**Product**
A hot-pluggable XFP optical transceiver that carries 10 Gb/s over 80 km of fibre.

**Who needs it and why**
Network operators linking switches in different towns. A technician fits or swaps a module at a running switch, often with full ports on both sides.

**Volume and cost**
- 50,000 a year.
- Mid-priced. The optics will take most of the money, so the mechanical parts must be cheap to make.

**Must fit**
- XFP cage (INF-8077i): body 18.35 x 8.5 mm within 0.1 mm, 78 mm long. The cage holds the module with two sprung side tabs.
- Host connector: card edge 1.0 mm thick and 13.1 mm wide, 15 contacts a face at 0.8 mm pitch.
- Duplex LC cable (IEC 61754-20): ports 4.69 mm square, 6.25 mm apart.
- The host's sprung heat sink, which needs a flat face of at least 16 x 50 mm.

**Performance**
- 9.95 to 11.1 Gb/s over a pair of single-mode fibres, without amplifiers on the way. Allow 0.25 dB/km at the fibre's best wavelength.
- 3.3 V supply, 2.5 W at most.
- Case temperature 0 to 70 °C.
- Radio noise must stay inside the host's limits.

**Handling**
- Insertion by hand, 40 N at most.
- Release and removal by finger, without tools, 30 N at most.
- The module must not unlatch while a cable is plugged in.
- A pull of 90 N on the cable must not drag the module out.
- In front of the cage: no more than 25 mm wide and 16 mm high, so that neighbouring ports stay usable.
- Mass under 50 g.
- Ports closed against dust until first use.

# The design

**What the brief fixes**

The cage, connector and LC plug settle the outside. What remains is the light path, the heat path, and a latch that has almost no room beside an 18.35 mm body.

There are three hand loads. The cable pulls with 90 N, or 45 N on each cage tab. A finger pulls the release with up to 30 N. On insertion the connector pushes the card forward, toward the nose, with up to 40 N.

**Light for 80 km**

The fibre loses 80 × 0.25 = 20 dB. I ask for a transmitter of at least 0 dBm and a receiver that works down to -24 dBm, which leaves 4 dB for connectors, dispersion and ageing.

At 1310 nm, with about 0.35 dB/km, the loss would be 28 dB and the link would fail. So the wavelength is 1550 nm. Dispersion is high there, and a directly switched laser would smear its pulses over this distance. I buy a cooled laser with its own modulator, and an avalanche photodiode receiver. Both come sealed, with an isolated LC receptacle and a flex tail.

**One deep housing and a flat lid**

A body split at mid-height would be easy to cast. But the tab shoulders span that height, so each half would carry part of the cable load and the screws would have to tie the halves together. Instead the nose, side walls, label face and rear hood are one housing, closed by a cover 1.3 mm thick. The plug's catch and the tab shoulders are in the same piece, so the cable's pull crosses no screw.

Both shells are nickel-plated zinc die castings. Aluminium would be lighter, but zinc fills thin walls well, such as the 0.75 mm left between the chamber and the tab pocket, and it is easy on the tools. The mass limit allows it. Slides form the ports and side recesses. Deep inside faces have 2° of draft, and threads are cut after casting.

**Holding the optics and the card**

Each receptacle has a 3 mm neck between two flanges. The flanges straddle a rib in the housing, 1.0 mm thick at the neck, and a sheet of conductive silicone, which they squeeze from 0.8 to 0.65 mm. That locates the fibre stub 9.9 mm behind the plug's catch and closes the opening against radio noise.

The optical bodies are 5.2 mm high. They sit between a thermal pad on the cover and a 0.2 mm polyester shim on the housing's ceiling. The shims, with the isolated receptacles, keep signal ground off the case.

The FR4 board lies against a ledge. Four small pips on the cover bite 0.04 mm into it, so it cannot rattle. The pips would miss a board 0.1 mm thinner, within the usual tolerance, by 0.06 mm, but the thermal pads on the two chips, still squeezed by 0.1 mm, would press it to the ledge. Two screw bosses pass through notches in its edges and take the insertion force, 20 N each.

**Heat into the host's sink**

The cover is the heat sink face, so every hot part faces it. The laser pad is 8 x 5.4 mm and 0.8 mm thick when squeezed, in a 6 W/(m·K) grade: 0.0008 / (6 × 43 × 10⁻⁶) = 3 K/W, or 3 K at the transmitter's 1 W. The driver chip has 16 mm² of contact, which gives 8 K/W and 5 K at 0.6 W. Pedestals on the cover bring the metal up to the two fast chips, so all pads start at the same 1.0 mm and are squeezed by a fifth, though under the round receiver only along its lowest line.

**Releasing two tabs in half a millimetre**

The housing's side recess is 0.575 mm deep. A slider of 0.5 mm stainless sheet fits in it, with a bridge over the nose and one arm down each side. The arms' ends are sunk, so the cage tabs drop in front of the housing's shoulders. Behind each shoulder face waits a wedge. Drawn forward, it lifts the tab about 0.3 mm clear of the shoulder's edge.

The wedge's crest must travel from 1.2 mm behind the shoulder face to somewhere in front of it. The stroke is 2.08 mm, which puts it 0.9 mm in front.

A plain pull-tab on the slider would do this with fewer pieces, but it would also work with a cable plugged in. I use a bail that hangs below the nose and swings forward and up across the ports. Its cam pins sit 4.1 mm from the pivot and run in slots of the slider. For the first 50° the slot follows the pin's arc and nothing moves. From 50° to 80° a straight slot draws the slider: 4.1 × (cos 64° - cos 94°) = 2.08 mm. A fitted LC plug body, 4.5 mm square, meets the bail at about 45°, before the slider starts. Without this rest the slider would travel 4.26 mm, twice what it needs, and would start to unlatch at once.

The same slot pushes the slider home when the bail closes. A return spring would have no place, since the arm fills the recess.

**Finger force and the latch's strength**

The finger acts 10.5 mm from the pivot. I allow 18 N at the slider for both tabs, an estimate: 18 × 4.1 / 10.5 = 7 N at the finger. A small embossed bump on each cheek keeps the bail shut.

Once open, the bail pulls the module out through two pivot pins, 15 N each. It is worse if the finger forces the bail against its stop: each cam pin then takes 15 × 10.5 / 4.1 = 38 N, and each pivot pin about 39 N. Acting 0.9 mm from the nose, that bends the 1.35 mm shank to 39 × 0.9 / 0.24 = 146 MPa, below the 205 MPa at which soft 304 yields. The cam pin's 0.9 mm tail is weaker: stopped by the nose's groove alone, it sees 38 × 0.83 / 0.072 = 440 MPa. A tail thick enough would leave almost no shoulder to rivet against, so the bail's legs need a stop of their own.

The crossbar is worked harder. It is 2.85 mm wide and 0.5 mm thick, and 30 N spread over its 19 mm span gives 30 × 19 / 8 / 0.119 = 600 MPa. So the bail is half-hard 304 strip, which yields at about 760 MPa, and the nylon grip moulded round the bar stiffens it.

Slider and bail come from progressive dies, which suit 50,000 a year. All four pins are cold headed.

**Keeping noise and dust out**

A 0.65 mm conductive bead runs along each side seam, squeezed to 0.5 mm. Lips on the cover overlap the walls beside the optics. The card leaves through a slot that stands 0.1 to 0.2 mm off its bare rims and 0.3 mm off its tracks. A rubber plug fills both ports and caps their fibre ends. The windows for the cable's latches run 2.65 mm further back than its prongs, so plain prongs would let dust in from under the nose. A rib under each prong closes its window. It is 3.55 mm wide in a gap of 3.45 mm, and presses 0.05 mm into the cover's front edge, which reaches under the nose.

**Bought parts**

The two optical units, the chips and four M1.6 countersunk screws are bought. The screw heads lie 0.05 mm below the cover's face, clear of the host's sink.

**Order of assembly**

1. With the housing's open side up, stick in the shims and swing in the board, card edge first.
2. Pull the port gasket over both receptacles, lay the optics in their saddles and solder the tails.
3. Put pads and beads on the cover, turn it over and drive the screws.
4. Set the slider in the bail and rivet in the cam pins.
5. Push this latch over the nose. The legs spread 0.35 mm until the cam pins drop into their grooves. Press in the pivot pins.
6. Calibrate, then add the label and dust plug.

**Check against the brief**

- Body 18.35 x 8.5 x 78 mm: met nominally. The 0.1 mm tolerance must be measured on plated castings.
- Card edge: met on size, 1.0 x 13.1 mm. The 15 contacts a face at 0.8 mm pitch are left to the board's artwork, to be checked there. So are the staggered contacts for hot plugging, not shown yet. The inrush limit needs a circuit, which is not shown either.
- LC ports: met on pitch. The draft makes them 4.78 mm at the mouth, 4.69 mm at half depth and 4.60 mm at the rear. Fit to be tested with gauges.
- Flat sink face: met in outline, 17.7 x 57 mm, but the four sunk screw heads leave only 46 mm unbroken at 16 mm width. The buyer must say whether the sink allows that; if not, the screws must move to the label face.
- Reach and data rate: to be tested. The 4 dB margin rests on the bought units.
- Power 2.5 W: to be tested. The four main parts take 2.3 W, which leaves only 0.2 W for control and converters, which are not drawn. This is the tightest electrical limit, and their draw must be added up before release.
- Case 0 to 70 °C: to be tested at full power.
- Radio noise: to be tested. The card slot has no gasket, nor have the short lengths of seam beyond the screws.
- Insertion under 40 N: to be tested in a cage.
- Release and removal under 30 N: 7 N estimated for the release alone. The pull out of the connector comes after it. Both to be tested. A pull on the middle of the crossbar alone bends it about twice as hard as a spread one, to 1200 MPa, which is past the strip's yield. Unless the grip is shown to carry the rest, the bail needs 0.7 mm sheet. Its legs also need their own stop, to spare the cam pins.
- No release with a cable in: 45° against 50° is a small margin, to be tested with the cables in use.
- Cable pull 90 N: each tab overlaps the shoulder's flat by 0.49 mm over 3.4 mm of height, so 45 / 1.67 = 27 MPa. That is low for zinc, which yields at about 200 MPa, but it depends on the tab's shape. To be tested.
- Size in front of the cage: met, 22.15 mm wide, 13.8 mm high shut and about 14 mm during the swing.
- Mass: met, 44 g.
- Ports closed: met on size. The plug fills both mouths and caps the fibre ends, and its ribs close the windows under the nose, with 0.05 mm of squeeze on each side and on the cover. The ribs make the plug pull out a little harder, and it must be tried in the ports.
- Cost: not costed.

design.py (build123d, millimetres) builds the pieces and their assembly, and ends with product, the parts list, where each made piece names the folder of its shop programs. Its other words: bodies: what moves as one, the first standing still; joins: how the copies of a body hold; joints: a tree, each at 0 in the pose drawn; holds_by: the pair that keeps a setting, or hand, or load; flexible: thin and springy; stops: copies that meet at the end of a range; followers: pushed along until they touch; order: each copy with the way it comes from, and how far; show: about six seconds of the product at work; stands: false if it is held, hung or bolted down; mounted: what a wall, door or bench holds; set: formed after fitting; comes_out: pulls right out; pushed: stays until it is moved on; bends: pressed aside as the other moves; part_of: the larger machine; in_place: wound, tied or threaded where it sits; yearly: how many are made in a year; spec: the ratings, loads, sizes and flows of such a product; turn: leaves its place by turning; tools: tool points with their payload.

FILE: design.py
"""10 Gb/s XFP optical transceiver, 80 km, lying label up.
The shells and latch share one origin: the middle of the nose's face, level with the cover's outside."""
from math import copysign, cos, radians, sin, tan

from build123d import *


# Body: XFP module, INF-8077i
LENGTH, WIDTH, HEIGHT = 78, 18.35, 8.5
SIDE = WIDTH / 2
SEAM = 1.3  # the cover's thickness
EDGE_R = 0.3
PLAY = 0.1
DRAFT, ROOT_R = 2, 0.3  # inside the castings
NOSE_L, NOSE_SIDE, NOSE_TOP = 8.55, 8.6, 9.7
NOSE_STEP = 7.9  # the raised part ends here
CORNER_L, CORNER_W, CORNER_H = 1.2, 2, 1.5  # notches in the nose's lower front corners
HOOD_X, HOOD_TOP, HOOD_WALL = 65.6, 7.1, 0.75
LEAD_IN = 0.5  # the chamfer at the label face's end, which leads it into the cage
FLOOR_X, FLOOR_UNDER, FLOOR_TOP = HOOD_X + 0.3, 1.4, 2.3
FLOOR_STEP = 71.5  # the hood's floor is recessed from here on; the step stops the module in its cage
LABEL_X, LABEL_L, LABEL_W, LABEL_R, LABEL_T = 38.1, 36.8, 15.7, 1.9, 0.1
LABEL_MARGIN, LABEL_DEPTH = 0.45, 0.2

# Optical face: LC duplex, IEC 61754-20
PORT, PORT_PITCH, PORT_DRAFT = 4.69, 6.25, 0.5
AXIS = 4.7  # height of the fibres
CATCH_X, CATCH_H, EAR_W, LEVER_W = 1.3, 1.1, 4.4, 2.6  # room for the plug's latch
EAR_END, KEYWAY_X, KEYWAY_W = 3.3, 4.8, 3.45  # behind the latch's ears the window narrows, and leads the plug onto two ledges
STUB_X = CATCH_X + 9.9
FERRULE, SNOUT_D, SNOUT_X = 1.25, 2.9, STUB_X - 3.9
PORTS = TX_Y, RX_Y = -PORT_PITCH / 2, PORT_PITCH / 2

# Inside
RIB_X, RIB_T = 10.65, 0.9  # the optical units' flanges straddle this rib
NECK_D, FLANGE_D, FLANGE_T, NECK_PLAY = 3, 4, 0.6, 0.03
CHAMBER_X, CHAMBER_SIDE, CEILING = RIB_X + RIB_T, 7.1, 7.5
COLLAR_X = CHAMBER_X + (AXIS - SEAM) * tan(radians(DRAFT))  # the port gasket lies on the rib's rear face
COLLAR_W, COLLAR_T, COLLAR_GAP = 10.4, 0.8, 0.65  # the rear flanges squeeze it, and it draws the front ones onto the rib
COLLAR_H, COLLAR_Z, COLLAR_HOLE = CEILING - SEAM + 2 * PLAY, (SEAM + CEILING) / 2, NECK_D - PLAY
COLLAR_HOLES = [(COLLAR_Z - AXIS, y) for y in PORTS]
ROOM_X, ROOM_SIDE = 29.6, 7.85  # the wider room under the board's ledge
BULKHEAD_X, BULKHEAD_T = 64.3, 0.9
RELIEF_W, RELIEF_GAP = 11, 0.3  # both bulkheads stand clear of the card's tracks, and back only its bare rims
LIP_T, LIP_H, CLAMP_T, SEAT_W, SADDLE_TOP = 0.8, 2.4, 1.05, 2.5, AXIS - 1  # on the cover's inside
COVER_X = 7.1  # the cover's tongue reaches under the nose
SCREW_D, SCREW_PITCH, SCREW_HEAD, SCREW_HEAD_H, SCREW_HOLE, SCREW_SINK = 1.6, 0.35, 3, 1, 1.8, 0.05  # M1.6, ISO 7046
REAR_SCREWS, REAR_SCREW_L = [(63, -7.15), (63, 7.15)], 8
FRONT_SCREWS, FRONT_SCREW_L = [(13.8, -7), (13.8, 7)], 5
TAP_DRILL, TAP_DEPTH, DRILL_DEPTH = 1.25, 4.5, 5.4  # the blind front holes
BOSS_R, BOSS_Z = 1.5, 4.4
CLAMP_X, CLAMP_L = 45.5, 30  # the cover's ribs under the board's rim
PIP_PITCH, PIP_Y, PIP_D, PINCH = 26, 7.2, 0.3, 0.04  # pips on these ribs bite into the board
GASKET_D, GASKET_PATH = 0.65, [(16, 7.45), (27, 7.45), (29, 8.15), (60.7, 8.15)]  # from screw to screw, inside the latch's pocket
GROOVE_W, GROOVE_DEPTH = 0.8, 0.5

# Board: XFP card edge, INF-8077i, 15 contacts a face
BOARD_T, BOARD_TOP, CARD_END, CARD_W, CARD_BEVEL = 1, 6, 73.2, 13.1, 0.3
BOARD_UNDER = BOARD_TOP - BOARD_T
BOARD_X, BOARD_W, NOTCH_R = 30, 15.2, BOSS_R  # the bosses' draft leaves 0.05 of play in the notches
CDR_AT, CDR_SIZE, DRIVER_AT, DRIVER_SIZE, CHIP_H = (56, 0), 5, (39.5, TX_Y), 4, 0.9
PAD_SIZE, PAD_R, PAD_T, PAD_GAP, PAD_SEAT = 5, 0.5, 1, 0.8, 5.6  # thermal pads, squeezed by a fifth
LASER_PAD_L, LASER_PAD_W = 8, 5.4
UNIT_H = 2 * (AXIS - SEAM - PAD_GAP)  # each optical unit is clamped between a pad on the cover and a shim on the ceiling
SHIM_T = CEILING - AXIS - UNIT_H / 2  # the shims insulate the units' cans from the case
TOSA_X, TOSA_L, TOSA_W, TERMINAL_L = 16.5, 8.5, 5.6, 1.5
ROSA_X, ROSA_L = 16, 5
TOSA_AT, ROSA_AT = (TOSA_X + TOSA_L / 2, TX_Y), (ROSA_X + ROSA_L / 2, RX_Y)
FLEX_W, FLEX_T, FLEX_R, FLEX_END = 5.6, 0.15, 1, 32.6

# Latch
SHEET, BEND_R, GAP = 0.5, 0.5, 0.075
PIVOT_X, PIVOT_Z = 3.1, 7.9
PIVOT_HEAD, PIVOT_REACH = 2.3, 22.15 / 2
PIVOT_D, SHANK_D, SHANK_L, SHANK_HOLE, SHANK_DEPTH = 1.6, 1.35, 2.2, 1.25, 2.5
CAM_R, CAM_ANGLE, CAM_HEAD, CAM_HEAD_H = 4.1, -14, 1.8, 0.35
CAM_D, CAM_SLOT, CAM_HOLE = 1.2, 1.4, 0.9  # the cam pins are shouldered rivets
CAM_L, CAM_GROOVE = 1, 0.5  # they pass through the slider into grooves of the nose
DWELL, SWING = 50, 80  # the bail turns freely, then draws the slider
CAM_X, CAM_Z = PIVOT_X + CAM_R * cos(radians(CAM_ANGLE)), PIVOT_Z + CAM_R * sin(radians(CAM_ANGLE))
STROKE = CAM_R * (cos(radians(CAM_ANGLE - DWELL)) - cos(radians(CAM_ANGLE - SWING)))
SLIDER_X, SLIDER_TOP, CHEEK_END, CHEEK_FOOT = 1.2, NOSE_TOP + PLAY + SHEET, NOSE_L - PLAY, 0.1
BRIDGE_END, BRIDGE_NOTCH, BRIDGE_NOTCH_W, BRIDGE_MOUTH_W = 7.5, 1.7, 9, 12.8
ARM_Z, ARM_H, TIP_H = 4.1, 5.3, 1.9
KNEE_X, ARM_END = 21.8, 26.15
WEDGE = [(4.8, -9), (1.3, 40), (0.95, -20)]  # length and heading of the sunken end, the ramp and its return
RECESS_H, SHOULDER_X, POCKET_SIDE, NOTCH_END, NOTCH_H = 2 * (ARM_Z - SEAM), 26.5, 7.85, 28.7, 2.2
WEDGE_LIFT, SHOULDER_BREAK = 0.1, 0.2  # the drawn wedge lifts the cage's tab clear of the shoulder by their sum
DETENT_X, DETENT_Z, DETENT_D, DETENT_H = 5.15, 1.6, 0.7, 0.2
BAIL_SIDE = SIDE + GAP + SHEET
BAIL_X, LEG_END, BAIL_TOP, BAIL_FOOT = 1.3, 4.15, 10.1, -2.9
ARCH, ARCH_W, ARCH_MOUTH_W = 1.4, 7, 14  # the crossbar bows back in the middle
GRIP_WALL = 0.6
# Pins: steps (diameter, z at which the step ends), z at which the first step starts, radius at the ends
PIVOT_PIN = [(SHANK_D, 0), (PIVOT_D, BAIL_SIDE + GAP - NOSE_SIDE), (PIVOT_HEAD, PIVOT_REACH - NOSE_SIDE)], -SHANK_L, 0.2
CAM_PIN = [(CAM_HEAD, -SHEET), (CAM_HOLE, 0), (CAM_D, CAM_L)], -SHEET - CAM_HEAD_H, 0.1

# Dust plug
PLUG_L, PLUG_W, PLUG_H, PLUG_Z = 3.5, 13.6, 7.2, 4.6
PRONG, PRONG_L, PRONG_BORE = 4.9, 8, 3
LIFT = GRIP_WALL - BAIL_FOOT

FROM_X = (Align.MIN, Align.CENTER)
ON_BASE = (Align.CENTER, Align.CENTER, Align.MIN)


def rounded(corners):
    """A polygon from corners (x, y, radius)."""
    with BuildSketch() as outline:
        Polygon(*[c[:2] for c in corners], align=None)
        for x, y, radius in corners:
            if radius:
                fillet(outline.vertices().sort_by_distance((x, y, 0))[0], radius)
    return outline.sketch


def both_sides(corners):
    """Corners on the +y side, followed by their mirror images."""
    return corners + [(x, -y, radius) for x, y, radius in reversed(corners)]


def port_room():
    """The two LC bays, with the keyways for the plugs' latches at their mouths."""
    mouth = PORT + RIB_X * tan(radians(PORT_DRAFT))
    with BuildPart() as room:
        with BuildSketch(Plane.YZ):
            with Locations(*[(y, AXIS) for y in PORTS]):
                Rectangle(mouth, mouth)
        extrude(amount=RIB_X, taper=PORT_DRAFT)
        with BuildSketch(Plane.YZ):
            with Locations(*[(y, CATCH_H) for y in PORTS]):
                Rectangle(EAR_W, AXIS - CATCH_H, align=(Align.CENTER, Align.MIN))
                Rectangle(LEVER_W, 2 * CATCH_H)
        extrude(amount=CATCH_X)
    return room.part


def side_recess():
    """The recess for one arm of the slider, whose rear end is the shoulder that the cage's tab catches, and the groove for one cam pin."""
    slope = tan(radians(-WEDGE[0][1]))  # the arm's sunken end rides up this ramp
    top = KNEE_X - STROKE + (GAP + WEDGE_LIFT) / slope
    foot = top + (NOSE_SIDE - POCKET_SIDE) / slope
    with BuildPart() as recess:
        with BuildSketch(Plane.XY.offset(SEAM)):
            Polygon((NOSE_L, NOSE_SIDE), (top, NOSE_SIDE), (foot, POCKET_SIDE), (SHOULDER_X, POCKET_SIDE),
                    (SHOULDER_X, SIDE - SHOULDER_BREAK), (SHOULDER_X + SHOULDER_BREAK, SIDE), (NOSE_L, SIDE), align=None)
        extrude(amount=RECESS_H)
        with Locations((SHOULDER_X, POCKET_SIDE, ARM_Z)):
            Box(NOTCH_END - SHOULDER_X, SIDE - POCKET_SIDE, NOTCH_H, align=(Align.MIN, Align.MIN, Align.CENTER))
        with BuildSketch(Plane.XZ.offset(-NOSE_SIDE)):  # its ends stop the bail, together with the slider's slots
            with BuildLine(mode=Mode.PRIVATE):
                swing = CenterArc((PIVOT_X, PIVOT_Z), CAM_R, CAM_ANGLE - 1, 2 - SWING)
            SlotArc(swing, CAM_SLOT)
        extrude(amount=CAM_GROOVE, dir=(0, -1, 0))
    return recess.part


def housing_casting():
    with BuildPart() as housing:
        with BuildSketch(Plane.XZ):  # body and hood
            Polygon((NOSE_L, SEAM), (HOOD_X + PLAY, SEAM), (HOOD_X + PLAY, 0), (LENGTH, 0), (LENGTH, HOOD_TOP), (HOOD_X, HOOD_TOP),
                    (HOOD_X, HEIGHT - LEAD_IN), (HOOD_X - LEAD_IN, HEIGHT), (NOSE_L, HEIGHT), align=None)
        extrude(amount=SIDE, both=True)
        along = housing.edges().filter_by(Axis.X).group_by(Axis.Z)
        fillet([*along[0], *along[-2], *along[-1], *housing.edges().filter_by(Axis.Z).group_by(Axis.X)[-1]], EDGE_R)
        with BuildSketch(Plane.XZ):  # nose
            Polygon((0, 0), (COVER_X - PLAY, 0), (COVER_X - PLAY, SEAM), (NOSE_L, SEAM), (NOSE_L, HEIGHT), (NOSE_STEP, HEIGHT), (NOSE_STEP, NOSE_TOP), (0, NOSE_TOP), align=None)
        extrude(amount=NOSE_SIDE, both=True)
        fillet(housing.edges().filter_by(Axis.X).group_by(Axis.Z)[-1], BEND_R)
        with Locations((0, -NOSE_SIDE, 0), (0, NOSE_SIDE, 0)):
            Box(2 * CORNER_L, 2 * CORNER_W, 2 * CORNER_H, mode=Mode.SUBTRACT)
        with BuildSketch(Plane.XY.offset(HEIGHT)):  # label recess
            with Locations((LABEL_X, 0)):
                RectangleRounded(LABEL_L + 2 * LABEL_MARGIN, LABEL_W + 2 * LABEL_MARGIN, LABEL_R + LABEL_MARGIN)
        extrude(amount=-LABEL_DEPTH, mode=Mode.SUBTRACT)
        add([side_recess(), mirror(side_recess(), Plane.XZ, mode=Mode.PRIVATE), port_room()], mode=Mode.SUBTRACT)

        flange_x, wide, narrow = RIB_X - FLANGE_T - 2 * PLAY, EAR_W / 2, KEYWAY_W / 2
        window = [(CATCH_X, wide), (EAR_END, wide), (KEYWAY_X, narrow), (flange_x, narrow), (flange_x, wide), (RIB_X, wide)]
        with BuildSketch():  # windows for the plugs' latches, wide at the ears and where the units' flanges go in
            with Locations(*[(0, y) for y in PORTS]):
                Polygon(*[(x, -y) for x, y in window], *window[::-1], align=None)
        extrude(amount=AXIS, mode=Mode.SUBTRACT)
        with BuildSketch(Plane.YZ.offset(RIB_X)):  # saddles
            with Locations(*[(y, 0) for y in PORTS]):
                SlotCenterToCenter(2 * AXIS, NECK_D + 2 * NECK_PLAY, rotation=90)
        extrude(amount=2 * RIB_T, mode=Mode.SUBTRACT)
        with BuildSketch(Plane.XY.offset(SEAM)) as chamber:  # chamber, round the front screws' bosses
            with Locations((CHAMBER_X, 0)):
                Rectangle(BULKHEAD_X - CHAMBER_X, 2 * CHAMBER_SIDE, align=FROM_X)
            with Locations(*[(CHAMBER_X, y) for _, y in FRONT_SCREWS]):
                Rectangle(FRONT_SCREWS[0][0] + BOSS_R - CHAMBER_X, 2 * BOSS_R, align=FROM_X, mode=Mode.SUBTRACT)
            fillet(chamber.vertices(), 0.6)
        extrude(amount=CEILING - SEAM, taper=DRAFT, mode=Mode.SUBTRACT)
        fillet(housing.edges(Select.LAST).group_by(Axis.Z)[-1], ROOT_R)
        with BuildSketch(Plane.XY.offset(SEAM)):  # the board's room; its roof is the ledge
            with Locations((ROOM_X, 0)):
                RectangleRounded(FLOOR_X + 1 - ROOM_X, 2 * ROOM_SIDE, 0.5, align=FROM_X)
        room = extrude(amount=BOARD_TOP - SEAM, taper=DRAFT, mode=Mode.PRIVATE)
        add(split(room, Plane.YZ.offset(FLOOR_X), Keep.BOTTOM, mode=Mode.PRIVATE), mode=Mode.SUBTRACT)
        with Locations((BULKHEAD_X, 0, 0)):  # the card passes under the bulkhead, which stands back from the label face's end
            Box(2 * (FLOOR_X - BULKHEAD_X), CARD_W + 4 * PLAY, 2 * (BOARD_TOP + PLAY), mode=Mode.SUBTRACT)
            Box(2 * BULKHEAD_T, RELIEF_W, 2 * (BOARD_TOP + RELIEF_GAP), mode=Mode.SUBTRACT)
        with Locations((BULKHEAD_X + BULKHEAD_T, 0, 0)):
            Box(FLOOR_X - BULKHEAD_X - BULKHEAD_T, 2 * ROOM_SIDE, HOOD_TOP + 2 * PLAY, align=(Align.MIN, Align.CENTER, Align.MIN), mode=Mode.SUBTRACT)
        with BuildSketch(Plane.XY.offset(CEILING)):  # rear screws' bosses
            with Locations(*REAR_SCREWS):
                Circle(BOSS_R)
        extrude(amount=BOSS_Z - CEILING, taper=DRAFT)
        with Locations(*REAR_SCREWS):
            Cylinder(SCREW_HOLE / 2, BOSS_Z, align=ON_BASE, mode=Mode.SUBTRACT)

        with BuildSketch(Plane.YZ.offset(HOOD_X)):  # the hood is open over the card
            with Locations((0, HOOD_TOP)):
                Trapezoid(2 * (SIDE - HOOD_WALL), HOOD_TOP - FLOOR_TOP, 89, rotation=180, align=(Align.CENTER, Align.MIN))
        extrude(amount=LENGTH - HOOD_X, mode=Mode.SUBTRACT)
        with Locations((LENGTH, 0, 0)):  # and recessed under its floor
            Box(2 * (LENGTH - FLOOR_STEP), 2 * (SIDE - HOOD_WALL - PLAY), 2 * FLOOR_UNDER, mode=Mode.SUBTRACT)
    return housing.part


def drilled(diameter, depth):
    """A blind hole from z = 0 upward, with the drill's point."""
    with BuildPart() as hole:
        with BuildSketch(Plane.XZ):
            Polygon((0, 0), (diameter / 2, 0), (diameter / 2, depth), (0, depth + 0.3 * diameter), align=None)
        revolve(axis=Axis.Z)
    return hole.part


def make_housing():
    with BuildPart() as housing:
        add(housing_casting())
        with Locations(*REAR_SCREWS):  # M1.6, through
            Cylinder(SCREW_D / 2, HEIGHT, align=ON_BASE, mode=Mode.SUBTRACT)
        with Locations(*[(x, y, SEAM) for x, y in FRONT_SCREWS]):  # M1.6, blind
            Cylinder(SCREW_D / 2, TAP_DEPTH, align=ON_BASE, mode=Mode.SUBTRACT)
            add(drilled(TAP_DRILL, DRILL_DEPTH), mode=Mode.SUBTRACT)
        with Locations(*[Pos(PIVOT_X, s * NOSE_SIDE, PIVOT_Z) * Rot(90 * s, 0, 0) for s in (-1, 1)]):
            add(drilled(SHANK_HOLE, SHANK_DEPTH), mode=Mode.SUBTRACT)
    return housing.part


def gasket_path():
    with BuildLine() as path:
        FilletPolyline(*GASKET_PATH, radius=2)
    return path.wire()


def countersink():
    """The seat of an ISO 7046 head, from z = 0 upward: its rim lies in a shallow bore."""
    bore, hole, root = SCREW_HEAD / 2 + PLAY, SCREW_HOLE / 2, SCREW_SINK + SCREW_HEAD_H + SCREW_D / 2
    with BuildPart() as seat:
        with BuildSketch(Plane.XZ):
            Polygon((0, 0), (bore, 0), (bore, root - bore), (hole, root - hole), (hole, BOSS_Z), (0, BOSS_Z), align=None)
        revolve(axis=Axis.Z)
    return seat.part


def make_cover():
    inner, reach = Plane.XY.offset(SEAM), ROOM_SIDE - PLAY
    with BuildPart() as cover:
        with BuildSketch():
            add(rounded(both_sides([(COVER_X, NOSE_SIDE, 0), (NOSE_L, NOSE_SIDE, 0), (NOSE_L, SIDE, 0), (HOOD_X, SIDE, 0)])))
        extrude(amount=SEAM)
        fillet(cover.edges().filter_by(Axis.X).group_by(Axis.Z)[0].sort_by(SortBy.LENGTH)[-2:], EDGE_R)
        with BuildSketch(inner):  # saddles that close the housing's
            with Locations(*[(RIB_X, y) for y in PORTS]):
                Rectangle(COLLAR_X - RIB_X, NECK_D - PLAY, align=FROM_X)
        extrude(amount=SADDLE_TOP - SEAM, taper=DRAFT)
        with Locations(*[(RIB_X, y, AXIS) for y in PORTS]):
            Cylinder(NECK_D / 2 + NECK_PLAY, 3 * RIB_T, rotation=(0, 90, 0), mode=Mode.SUBTRACT)
        with BuildSketch(inner):  # ribs under the board's rim
            with Locations((CLAMP_X, 0)), GridLocations(0, 2 * reach - CLAMP_T, 1, 2):
                Rectangle(CLAMP_L, CLAMP_T)
        extrude(amount=BOARD_UNDER - PLAY - SEAM, taper=DRAFT)
        fillet(cover.edges(Select.LAST).group_by(Axis.Z)[0].filter_by(Axis.X).sort_by(Axis.Y)[1:3], ROOT_R)
        with Locations((CLAMP_X, 0, BOARD_UNDER - PLAY)), GridLocations(PIP_PITCH, 2 * PIP_Y, 2, 2):  # pips that clamp the board to its ledge
            Cone(PIP_D / 2 + PLAY, PIP_D / 2, PLAY + PINCH, align=ON_BASE)
        with BuildSketch(inner):  # lips that overlap the walls beside the optics and run into the ribs
            with Locations((ROSA_X, 0)), GridLocations(0, 2 * (CHAMBER_SIDE - PLAY) - LIP_T, 1, 2):
                Rectangle(FLEX_END - ROSA_X, LIP_T, align=FROM_X)
        extrude(amount=LIP_H, taper=DRAFT)
        fillet(cover.edges(Select.LAST).group_by(Axis.Z)[0].filter_by(Axis.X).sort_by_distance((TOSA_AT[0], 0, SEAM))[:2], ROOT_R)
        with BuildSketch(inner):  # bulkhead, which closes round the card
            with Locations((BULKHEAD_X + BULKHEAD_T / 2 + PLAY, 0)):
                Rectangle(CLAMP_T, 2 * reach)
        extrude(amount=BOARD_TOP - PLAY - SEAM, taper=DRAFT)
        with Locations((BULKHEAD_X, 0, BOARD_UNDER - PLAY)):
            Box(4 * CLAMP_T, CARD_W + 4 * PLAY, BOARD_T, align=ON_BASE, mode=Mode.SUBTRACT)
        with Locations((BULKHEAD_X, 0, BOARD_UNDER - RELIEF_GAP)):  # relief under the fast pairs
            Box(4 * CLAMP_T, RELIEF_W, BOARD_T, align=ON_BASE, mode=Mode.SUBTRACT)
        with BuildSketch(inner):  # seats for the rear screws' bosses
            with Locations((REAR_SCREWS[0][0], 0)), GridLocations(0, 2 * reach - SEAT_W, 1, 2):
                Rectangle(2 * (BOSS_R + 3 * PLAY), SEAT_W)
        extrude(amount=BOSS_Z - SEAM, taper=DRAFT)
        with Locations(*[(x, y, BOSS_Z) for x, y in REAR_SCREWS]):
            Cylinder(BOSS_R + PLAY, 2 * BOARD_T, align=ON_BASE, mode=Mode.SUBTRACT)
        with Locations(*[(x, copysign(reach, y), SEAM) for x, y in REAR_SCREWS]):  # the seats are open to the side
            Box(SCREW_HOLE, 2 * (reach - REAR_SCREWS[1][1]), BOSS_Z, align=ON_BASE, mode=Mode.SUBTRACT)
        with BuildSketch(inner):  # pedestals under the hot chips
            with Locations(CDR_AT, DRIVER_AT):
                RectangleRounded(PAD_SEAT, PAD_SEAT, 0.6)
        extrude(amount=BOARD_UNDER - CHIP_H - PAD_GAP - SEAM, taper=DRAFT)
        fillet(cover.edges(Select.LAST).group_by(Axis.Z)[0], ROOT_R)
        with BuildSketch(inner):  # gasket grooves
            add(Face(gasket_path().offset_2d(GROOVE_W / 2)))
            mirror(about=Plane.XZ)
        extrude(amount=GROOVE_DEPTH, dir=(0, 0, -1), mode=Mode.SUBTRACT)
        with Locations(*FRONT_SCREWS, *REAR_SCREWS):
            add(countersink(), mode=Mode.SUBTRACT)
    return cover.part

# The slider's cheek and the bail's leg, as corners (x, z, radius), from the front edge round to the rear edge
ARM = [(ARM_END, ARM_Z - ARM_H / 2, 0.3), (ARM_END, ARM_Z - TIP_H / 2, 0.25), (NOTCH_END, ARM_Z - TIP_H / 2, 0)]

CHEEK = [(SLIDER_X, CHEEK_FOOT, 0.6), (7.9, CHEEK_FOOT, 0.4), (7.9, ARM_Z - ARM_H / 2, 0.25), *ARM,
         *[(x, 2 * ARM_Z - z, radius) for x, z, radius in reversed(ARM)],
         (CHEEK_END, ARM_Z + ARM_H / 2, 0.25), (CHEEK_END, 7.9, 0.5), (BRIDGE_END, 8.7, 0.5)]
BRIDGE_CUT = [(SLIDER_X, BRIDGE_MOUTH_W / 2, 1.5), (SLIDER_X + BRIDGE_NOTCH, BRIDGE_NOTCH_W / 2, 1.5)]
LEG = [(BAIL_X, BAIL_TOP, 1.3), (7.2, BAIL_TOP, 1.2), (8.35, 7.8, 2), (8.35, 5.2, 2), (6.9, 3, 1.5), (6.9, 0.5, 0.55), (5.65, 0.5, 0.55), (5.65, 2.5, 0.7), (LEG_END, 2.5, 0.7)]


def bowed(x):
    """One edge of the bail's crossbar, on the +y side, from outside inward."""
    return [(x, ARCH_MOUTH_W / 2, 4), (x + ARCH, ARCH_W / 2, 4)]


def slider_slots():
    """The straight slot round the pivot, and the cam slot: an arc for the dwell, then a dog-leg that drives both ways."""
    with BuildSketch() as slots:  # behind the bail
        with Locations((PIVOT_X + STROKE / 2, PIVOT_Z)):
            SlotCenterToCenter(STROKE, PIVOT_D + PLAY)
        with BuildLine(mode=Mode.PRIVATE):
            dwell = CenterArc((PIVOT_X, PIVOT_Z), CAM_R, CAM_ANGLE, -DWELL)
        SlotArc(dwell, CAM_SLOT)
        knee = dwell @ 1
        SlotCenterPoint((knee.X, (knee.Y + PIVOT_Z - CAM_R) / 2), knee, CAM_SLOT)
    return slots.sketch


def channel(side, back, reach, x0, x1):
    """A U of sheet along x: its back's outside at z = back, its legs' outsides at y = +-side, ending at z = reach."""
    mid = back + (SHEET if reach > back else -SHEET) / 2
    with BuildPart() as bent:
        with BuildSketch(Plane.YZ.offset(x0)):
            with BuildLine():
                FilletPolyline(*[(s * (side - SHEET / 2), z) for s, z in ((-1, reach), (-1, mid), (1, mid), (1, reach))], radius=BEND_R + SHEET / 2)
            trace(line_width=SHEET)
        extrude(amount=x1 - x0, dir=(1, 0, 0))
    return bent.part


def make_slider():
    path = [Vector(CHEEK_END, SIDE - SHEET / 2), Vector(KNEE_X, SIDE - SHEET / 2)]
    for length, heading in WEDGE:
        path.append(path[-1] + Vector(length, 0).rotate(Axis.Z, heading))
    with BuildPart() as slider:
        add(channel(SIDE, SLIDER_TOP, CHEEK_FOOT, SLIDER_X, CHEEK_END))
        with BuildSketch(Plane.XY.offset(ARM_Z)):  # arms, with their sunken ends and wedges
            with BuildLine():
                FilletPolyline(*path, radius=BEND_R + SHEET / 2)
            trace(line_width=SHEET)
            mirror(about=Plane.XZ)
        extrude(amount=ARM_H / 2, both=True)
        with BuildSketch(Plane.XZ):  # outline from the side
            add(rounded([(SLIDER_X, SLIDER_TOP, 0), *CHEEK, (BRIDGE_END, SLIDER_TOP, 0)]))
            add(slider_slots(), mode=Mode.SUBTRACT)
        extrude(amount=WIDTH, both=True, mode=Mode.INTERSECT)
        with BuildSketch(Plane.XY.offset(NOSE_TOP)):  # notch in the bridge
            add(rounded(both_sides([(0, NOSE_SIDE - 1, 0), (SLIDER_X, NOSE_SIDE - 1, 0), *BRIDGE_CUT])))
        extrude(amount=2 * SHEET, mode=Mode.SUBTRACT)
        for wall, mode in ((SIDE, Mode.ADD), (SIDE - SHEET, Mode.SUBTRACT)):  # embossed detents, which the bail's fingers ride over
            with Locations(*[Pos(DETENT_X, s * wall, DETENT_Z) * Rot(-90 * s, 0, 0) for s in (-1, 1)]):
                Cone(DETENT_D / 2 + DETENT_H, DETENT_D / 2, DETENT_H, align=ON_BASE, mode=mode)
    return slider.part


def make_bail():
    with BuildPart() as bail:
        add(channel(BAIL_SIDE, BAIL_FOOT, BAIL_TOP, BAIL_X, NOSE_L))
        with BuildSketch(Plane.XZ):  # legs
            add(rounded([(BAIL_X, BAIL_FOOT, 0), *LEG, (LEG_END, BAIL_FOOT, 0)]))
            with Locations((PIVOT_X, PIVOT_Z)):
                Circle((PIVOT_D + PLAY) / 2, mode=Mode.SUBTRACT)
            with Locations((CAM_X, CAM_Z)):
                Circle(CAM_HOLE / 2, mode=Mode.SUBTRACT)
        extrude(amount=WIDTH, both=True, mode=Mode.INTERSECT)
        end = BAIL_SIDE - SHEET - BEND_R
        with Locations((0, 0, BAIL_FOOT)):  # the bowed crossbar takes the straight one's place
            Box(2 * NOSE_L, 2 * end, SHEET, align=ON_BASE, mode=Mode.SUBTRACT)
        with BuildSketch(Plane.XY.offset(BAIL_FOOT)):
            add(crossbar(0, end))
        extrude(amount=SHEET)
    return bail.part


def crossbar(margin, end):
    """The crossbar from below, wider by a margin, out to y = +-end."""
    front, rear = BAIL_X - margin, LEG_END + margin
    return rounded(both_sides([(front, end, margin), *bowed(front)]) + both_sides([(rear, end, margin), *bowed(rear)])[::-1])


def make_grip():
    with BuildPart() as grip:
        with BuildSketch(Plane.XY.offset(-LIFT)):
            add(crossbar(GRIP_WALL + 0.05, BAIL_SIDE + GRIP_WALL))
        extrude(amount=SHEET + 2 * GRIP_WALL, dir=(0, 0, 1))
        fillet(grip.faces().sort_by(Axis.Z)[0].edges(), 0.5)
        add(make_bail(), mode=Mode.SUBTRACT)
    return grip.part


def turned(steps, start=0):
    """A round piece along z from steps (diameter, z at which the step ends)."""
    outline = [(0, start)]
    for diameter, end in steps:
        outline += [(diameter / 2, outline[-1][1]), (diameter / 2, end)]
    with BuildPart() as piece:
        with BuildSketch(Plane.XZ):
            Polygon(*outline, (0, end), align=None)
        revolve(axis=Axis.Z)
    return piece.part


def pin(steps, start, corner):
    with BuildPart() as headed:
        add(turned(steps, start))
        ends = headed.faces().sort_by(Axis.Z)
        fillet(ends[0].edges() + ends[-1].edges(), corner)
    return headed.part


def make_pivot_pin():
    """Its knurled shank is pressed into the nose up to the shoulder, at z = 0."""
    return pin(*PIVOT_PIN)


def make_cam_pin():
    """Its shoulder, at z = 0, bears on the bail's inside, and its tail is riveted over outside."""
    return pin(*CAM_PIN)


def make_dust_plug():
    with BuildPart() as plug:
        with BuildSketch(Plane.YZ):
            with Locations((0, PLUG_Z)):
                RectangleRounded(PLUG_W, PLUG_H, 0.4)
        extrude(amount=-PLUG_L)
        fillet(plug.faces().sort_by(Axis.X)[0].edges(), 0.25)
        with BuildSketch(Plane.YZ):  # prongs, a little larger than the bays
            with Locations(*[(y, AXIS) for y in PORTS]):
                RectangleRounded(PRONG, PRONG, 0.6)
        extrude(amount=PRONG_L, taper=1)
        for y in PORTS:  # ribs that close the windows for the cable's latches, squeezed between the ledges and onto the cover's tongue
            with BuildSketch(Plane.XZ.offset(-y)):
                Polygon((0, SEAM - PLAY / 2), (PRONG_L - 0.5, SEAM - PLAY / 2), (PRONG_L, SEAM + 0.2), (PRONG_L, AXIS), (0, AXIS), align=None)
            extrude(amount=(KEYWAY_W + PLAY) / 2, both=True)
        with BuildSketch(Plane.YZ.offset(PRONG_L)):  # the prongs are hollow, and cap the receptacles
            with Locations(*[(y, AXIS) for y in PORTS]):
                Circle(PRONG_BORE / 2)
        extrude(amount=-PRONG_L - 1, taper=0.5, mode=Mode.SUBTRACT)
    return plug.part


def board_outline():
    """Notched to fit the rear screws' bosses, which take the plugging load."""
    x, half = REAR_SCREWS[0][0], BOARD_W / 2
    with BuildSketch() as outline:
        add(rounded(both_sides([(BOARD_X, half, 0.5), (x, half, 0), (x, CARD_W / 2, 0), (CARD_END, CARD_W / 2, 0.3)])))
        with Locations(*REAR_SCREWS):
            Circle(NOTCH_R, mode=Mode.SUBTRACT)
    return outline.sketch


def make_board():
    """The bare board, chips' side up; it lies in the housing the other way up."""
    with BuildPart() as board:
        with BuildSketch():
            add(board_outline())
        extrude(amount=BOARD_T, dir=(0, 0, 1))
        with BuildSketch(Plane.XZ):  # lead-in of the card edge
            with Locations((CARD_END, 0), (CARD_END, BOARD_T)):
                RegularPolygon(CARD_BEVEL, 4)
        extrude(amount=CARD_W, both=True, mode=Mode.SUBTRACT)
    return board.part


def make_chip(size):
    with BuildPart() as chip:  # QFN
        Box(size, size, CHIP_H, align=ON_BASE)
    return chip.part


def receptacle(rest):
    """An LC receptacle along x with its two flanges, the ceramic ring that isolates it, and the round parts behind."""
    rear = COLLAR_X + COLLAR_GAP
    with BuildPart() as unit:
        add(turned([(SNOUT_D, RIB_X - FLANGE_T), (FLANGE_D, RIB_X), (NECK_D, rear), (FLANGE_D, rear + FLANGE_T), (3.4, rear + FLANGE_T + 1), *rest], SNOUT_X))
        Cylinder(FERRULE / 2, STUB_X, align=ON_BASE, mode=Mode.SUBTRACT)
    return unit.part.rotate(Axis.Y, 90)


def make_transmitter():
    with BuildPart() as unit:  # cooled laser and modulator in a sealed box
        add(receptacle([(4.2, TOSA_X)]))
        with Locations((TOSA_AT[0], 0, 0)):
            Box(TOSA_L, TOSA_W, UNIT_H)
        with Locations((TOSA_X + TOSA_L, 0, 0)):  # ceramic terminal
            Box(2 * TERMINAL_L, TOSA_W, BOARD_T, align=(Align.CENTER, Align.CENTER, Align.MAX))
    return unit.part


def make_receiver():
    return receptacle([(3.8, ROSA_X), (UNIT_H, ROSA_X + ROSA_L)])


def make_flex(start):
    """A flex tail that leaves its unit at the given points (x, z), hangs slack and lands on the board."""
    land = BOARD_UNDER - AXIS - FLEX_T / 2
    with BuildPart() as flex:
        with BuildSketch(Plane.XZ):
            with BuildLine():
                FilletPolyline(*start, (BOARD_X, land), (FLEX_END, land), radius=FLEX_R)
            trace(line_width=FLEX_T)
        extrude(amount=FLEX_W / 2, both=True)
    return flex.part


def die_cut(length, width, thickness):
    with BuildPart() as pad:
        with BuildSketch():
            RectangleRounded(length, width, PAD_R)
        extrude(amount=thickness)
    return pad.part


def make_thermal_pad():
    return die_cut(PAD_SIZE, PAD_SIZE, PAD_T)


def make_laser_pad():
    return die_cut(LASER_PAD_L, LASER_PAD_W, PAD_T)


def make_shim():
    return die_cut(PAD_SIZE, PAD_SIZE, SHIM_T)


def make_gasket():
    """A bead of conductive silicone for one side seam; turned over, it fits the other."""
    with BuildPart() as gasket:
        with BuildSketch(Plane.YZ.offset(GASKET_PATH[0][0])):
            with Locations((GASKET_PATH[0][1], 0)):
                Circle(GASKET_D / 2)
        sweep(path=gasket_path())
    return gasket.part


def make_port_gasket():
    """A wall of conductive silicone that grips both receptacles' necks and bears on the rib, the ceiling and the cover."""
    with BuildPart() as gasket:
        add(die_cut(COLLAR_H, COLLAR_W, COLLAR_T))
        with Locations(*COLLAR_HOLES):
            Hole(COLLAR_HOLE / 2)
    return gasket.part


def make_label():
    with BuildPart() as label:
        with BuildSketch():
            RectangleRounded(LABEL_L, LABEL_W, LABEL_R)
        extrude(amount=LABEL_T)
    return label.part


def make_screw(length):
    """ISO 7046 countersunk screw, its head's top at z = 0."""
    with BuildPart() as screw:
        with BuildSketch(Plane.XZ):
            r, head = SCREW_D / 2, SCREW_HEAD / 2
            Polygon((0, 0), (0, -length), (r - 0.2, -length), (r, 0.2 - length), (r, -SCREW_HEAD_H), (head, head - r - SCREW_HEAD_H), (head, 0), align=None)
        revolve(axis=Axis.Z)
        with BuildSketch():  # cross recess
            Rectangle(1.6, 0.35)
            Rectangle(0.35, 1.6)
        extrude(amount=-0.6, mode=Mode.SUBTRACT)
    return screw.part


def screw_entry(length):
    return {"bought": f"ISO 7046 M1.6x{length} countersunk screw, cross recess, with locking patch", "material": "stainless steel 304", "finish": "stainless steel",
            "threads": [{"male": True, "d": SCREW_D, "pitch": SCREW_PITCH, "from": [0, 0, -SCREW_HEAD_H], "to": [0, 0, -length]}]}


if __name__ == "__main__":
    home, flip = Pos(0, 0, LIFT), Rot(180, 0, 0)
    tx, rx = home * Pos(0, TX_Y, AXIS), home * Pos(0, RX_Y, AXIS)
    pivot_pin, cam_pin, pad, shim, gasket = make_pivot_pin(), make_cam_pin(), make_thermal_pad(), make_shim(), make_gasket()
    front_screw, rear_screw = make_screw(FRONT_SCREW_L), make_screw(REAR_SCREW_L)
    terminal_end, tx_level, rx_face = TOSA_X + TOSA_L + TERMINAL_L, -BOARD_T - FLEX_T / 2, ROSA_X + ROSA_L + FLEX_T / 2
    tx_start = [(TOSA_X + TOSA_L + PLAY, tx_level), (terminal_end + 0.5, tx_level), (terminal_end + 1.7, tx_level - 0.6)]
    rx_start = [(rx_face, 2), (rx_face, -2.4), (rx_face + 5, -2.4)]
    pad_places = [(*CDR_AT, BOARD_UNDER - CHIP_H - PAD_GAP), (*DRIVER_AT, BOARD_UNDER - CHIP_H - PAD_GAP), (*ROSA_AT, SEAM)]
    assembly = Compound(children=[
        home * make_housing(),  # Housing-1
        home * make_cover(),  # Cover-1
        home * make_slider(),  # Slider-1
        home * make_bail(),  # Bail-1
        home * make_grip(),  # Grip-1
        *[home * Pos(PIVOT_X, s * NOSE_SIDE, PIVOT_Z) * Rot(-90 * s, 0, 0) * pivot_pin for s in (-1, 1)],  # Pivot pin
        *[home * Pos(CAM_X, s * (BAIL_SIDE - SHEET), CAM_Z) * Rot(90 * s, 0, 0) * cam_pin for s in (-1, 1)],  # Cam pin
        home * Pos(0, 0, BOARD_TOP) * flip * make_board(),  # Board-1
        home * Pos(*CDR_AT, BOARD_UNDER) * flip * make_chip(CDR_SIZE),  # Clock recovery chip-1
        home * Pos(*DRIVER_AT, BOARD_UNDER) * flip * make_chip(DRIVER_SIZE),  # Driver chip-1
        tx * make_transmitter(),  # Transmitter-1
        tx * make_flex(tx_start),  # Transmitter flex-1
        rx * make_receiver(),  # Receiver-1
        rx * make_flex(rx_start),  # Receiver flex-1
        *[home * Pos(place) * pad for place in pad_places],  # Thermal pad
        home * Pos(*TOSA_AT, SEAM) * make_laser_pad(),  # Laser pad-1
        *[home * Pos(*place, CEILING - SHIM_T) * shim for place in (TOSA_AT, ROSA_AT)],  # Shim
        *[home * Pos(0, 0, SEAM - GROOVE_DEPTH + GASKET_D / 2) * Rot(turn, 0, 0) * gasket for turn in (180, 0)],  # Gasket
        home * Pos(COLLAR_X, 0, COLLAR_Z) * Rot(0, 90, 0) * make_port_gasket(),  # Port gasket-1
        *[home * Pos(x, y, SCREW_SINK) * flip * front_screw for x, y in FRONT_SCREWS],  # Front screw
        *[home * Pos(x, y, SCREW_SINK) * flip * rear_screw for x, y in REAR_SCREWS],  # Rear screw
        home * Pos(LABEL_X, 0, HEIGHT - LABEL_DEPTH) * make_label(),  # Label-1
        home * make_dust_plug(),  # Dust plug-1
    ])

TOSA = "10 Gb/s cooled EML transmitter (TOSA), 1550 nm, 1 W, with isolated LC receptacle and flex tail"
ROSA = "10 Gb/s APD receiver (ROSA), 3.3 V 0.1 W, with isolated LC receptacle and flex tail"
PADS = ["Thermal pad-1", "Thermal pad-2", "Thermal pad-3", "Laser pad-1"]
DOWN, UP, FRONT, REAR = [0, 0, -1], [0, 0, 1], [-1, 0, 0], [1, 0, 0]

product = {
    "name": "10G XFP ZR optical transceiver",
    "yearly": 50000,
    "part_of": "network switch",
    "stands": False,
    "mounted": ["Housing-1"],  # in the host's cage
    "pieces": {
        "Housing": {"folder": "housing", "material": "zinc", "finish": "nickel"},
        "Cover": {"folder": "cover", "material": "zinc", "finish": "nickel"},
        "Slider": {"folder": "slider", "material": "stainless steel 304", "finish": "stainless steel", "flexible": True},  # half-hard strip
        "Bail": {"folder": "bail", "material": "stainless steel 304", "finish": "stainless steel", "flexible": True},  # half-hard strip
        "Grip": {"folder": "grip", "material": "PA6", "finish": "white plastic"},
        "Pivot pin": {"folder": "pivot_pin", "material": "stainless steel 304", "finish": "stainless steel"},
        "Cam pin": {"folder": "cam_pin", "material": "stainless steel 304", "finish": "stainless steel", "set": True},
        "Board": {"folder": "board", "material": "FR4", "finish": "green plastic"},
        "Thermal pad": {"folder": "thermal_pad", "material": "silicone", "finish": "#8fa6c4 rubber"},  # ceramic-filled grade, 6 W/(m K)
        "Laser pad": {"folder": "laser_pad", "material": "silicone", "finish": "#8fa6c4 rubber"},  # the same grade
        "Shim": {"folder": "shim", "material": "PET", "finish": "clear"},
        "Gasket": {"folder": "gasket", "material": "silicone", "finish": "grey rubber"},  # nickel-graphite filled grade
        "Port gasket": {"folder": "port_gasket", "material": "silicone", "finish": "grey rubber"},  # the same grade
        "Label": {"folder": "label", "material": "PET", "finish": "#e6e2e6 plastic"},
        "Dust plug": {"folder": "dust_plug", "material": "rubber EPDM", "finish": "black rubber"},
        "Clock recovery chip": {"bought": "dual 11.3 Gb/s CDR with limiting amplifier, QFN-32 5 x 5, 3.3 V 0.6 W", "finish": "black plastic", "grams": 0.07},
        "Driver chip": {"bought": "11.3 Gb/s modulator and laser bias driver, QFN-24 4 x 4, 3.3 V 0.6 W", "finish": "black plastic", "grams": 0.05},
        "Transmitter": {"bought": TOSA, "material": "stainless steel 304", "finish": "gold", "grams": 1.6},
        "Transmitter flex": {"bought": TOSA, "finish": "#c8781e plastic", "grams": 0.02, "flexible": True},
        "Receiver": {"bought": ROSA, "material": "stainless steel 304", "finish": "stainless steel", "grams": 0.8},
        "Receiver flex": {"bought": ROSA, "finish": "#c8781e plastic", "grams": 0.03, "flexible": True},
        "Front screw": screw_entry(FRONT_SCREW_L),
        "Rear screw": screw_entry(REAR_SCREW_L),
    },
    "bodies": {"module": ["Housing-1"], "slider": ["Slider-1"], "bail": ["Bail-1", "Grip-1", "Cam pin-1", "Cam pin-2"], "plug": ["Dust plug-1"]},
    "joins": [
        ["Grip-1", "Bail-1", "overmould"],
        *[[f"Cam pin-{n}", "Bail-1", "stake"] for n in (1, 2)],
        *[[f"Pivot pin-{n}", "Housing-1", "press"] for n in (1, 2)],
        *[[f"{part}-1", "Board-1", "solder"] for part in ("Clock recovery chip", "Driver chip", "Transmitter flex", "Receiver flex")],
        *[[pad, "Cover-1", "glue"] for pad in PADS],  # they cling by their own tack
        *[[f"Gasket-{n}", "Cover-1", "glue"] for n in (1, 2)],  # bonded in their grooves with conductive silicone
        *[[film, "Housing-1", "glue"] for film in ("Label-1", "Shim-1", "Shim-2")],
    ],
    "joints": [
        {"name": "bail", "type": "hinge", "on": "module", "moves": "bail", "at": [PIVOT_X, 0, PIVOT_Z + LIFT], "axis": [0, 1, 0], "range": [0, SWING], "holds_by": ["Bail-1", "Slider-1"]},
        {"name": "slider", "type": "slide", "on": "module", "moves": "slider", "at": [PIVOT_X, 0, PIVOT_Z + LIFT], "axis": FRONT, "range": [0, STROKE]},
        {"name": "plug", "type": "slide", "on": "module", "moves": "plug", "at": [0, 0, AXIS + LIFT], "axis": FRONT, "range": [0, 14], "comes_out": True, "holds_by": ["Dust plug-1", "Housing-1"]},
    ],
    "followers": [{"joint": "slider", "between": ["Slider-1", "Cam pin-1"], "pushed": True}],
    "bends": [["Bail-1", "Slider-1"], ["Slider-1", "Housing-1"]],
    "stops": [
        {"joint": "bail", "at": 0, "between": ["Cam pin-1", "Housing-1"]},
        {"joint": "bail", "at": SWING, "between": ["Cam pin-1", "Housing-1"]},
        {"joint": "slider", "at": 0, "between": ["Slider-1", "Pivot pin-1"]},
        {"joint": "slider", "at": STROKE, "between": ["Slider-1", "Pivot pin-1"]},
    ],
    "order": [  # with the housing's open side up
        {"put": ["Housing-1"]},
        {"put": ["Shim-1", "Shim-2"], "from": DOWN, "travel": 10},
        {"group": "board", "steps": [{"put": ["Board-1"]}, {"put": ["Clock recovery chip-1", "Driver chip-1"], "from": DOWN, "travel": 5}]},
        {"put": ["@board"], "turn": {"at": [CARD_END, 0, BOARD_UNDER + LIFT], "axis": [0, -1, 0], "angle": 13}, "path": [[-9, 0, -2], [0, 0, -10]]},
        {"group": "optics", "steps": [
            {"put": ["Port gasket-1"]},
            {"put": ["Transmitter-1", "Transmitter flex-1"], "from": REAR, "travel": 8},
            {"put": ["Receiver-1", "Receiver flex-1"], "from": REAR, "travel": 8}]},
        {"put": ["@optics"], "from": DOWN, "travel": 12},  # the tails are soldered in place, by a hot bar from the open side
        {"group": "cover", "steps": [{"put": ["Cover-1"]}, {"put": [*PADS, "Gasket-1", "Gasket-2"], "from": UP, "travel": 8}]},
        {"put": ["@cover"], "from": DOWN, "travel": 10},
        {"put": ["Front screw-1", "Front screw-2", "Rear screw-1", "Rear screw-2"], "from": DOWN, "travel": 10},
        {"group": "latch", "steps": [
            {"put": ["Bail-1"]},
            {"put": ["Grip-1"], "in_place": "poured"},  # injection moulded round the crossbar
            {"put": ["Slider-1"], "from": UP, "travel": 14},
            {"put": ["Cam pin-1"], "from": [0, 1, 0], "travel": 4},
            {"put": ["Cam pin-2"], "from": [0, -1, 0], "travel": 4}]},
        {"put": ["@latch"], "from": FRONT, "travel": 32},  # the bail's legs spring 0.35 outward until the cam pins drop into their grooves
        {"put": ["Pivot pin-1"], "from": [0, -1, 0], "travel": 6},
        {"put": ["Pivot pin-2"], "from": [0, 1, 0], "travel": 6},
        {"put": ["Label-1"], "from": UP, "travel": 5},
        {"put": ["Dust plug-1"], "from": FRONT, "travel": 12},
    ],
    "show": [
        {"move": {"bail": SWING}, "seconds": 1.8},
        {"move": {"bail": 0}, "seconds": 1.5},
        {"move": {"plug": 14}, "seconds": 1.4},
        {"move": {"plug": 0}, "seconds": 1.3},
    ],

    "spec": {
        "size": [LENGTH + PLUG_L, 2 * PIVOT_REACH, SLIDER_TOP + LIFT],
        "grams": 44, "volts": 3.3, "watts": 2.5,
        "mates": [["Housing-1", "LC adapter"]],  # the body also mates with an XFP cage, and the board with its connector
        "swap": {"pull": FRONT, "grip": "Grip-1", "release": "bail", "tools": False},
        "work": [{"drive": "bail", "by": "finger", "out": "slider", "travel": 2, "newtons": 18}],
        "loads": [{"on": "Housing-1", "newtons": 90, "way": FRONT, "at": [0, 0, AXIS + LIFT]}, {"joint": "bail", "newtons": 30}],
    },
}
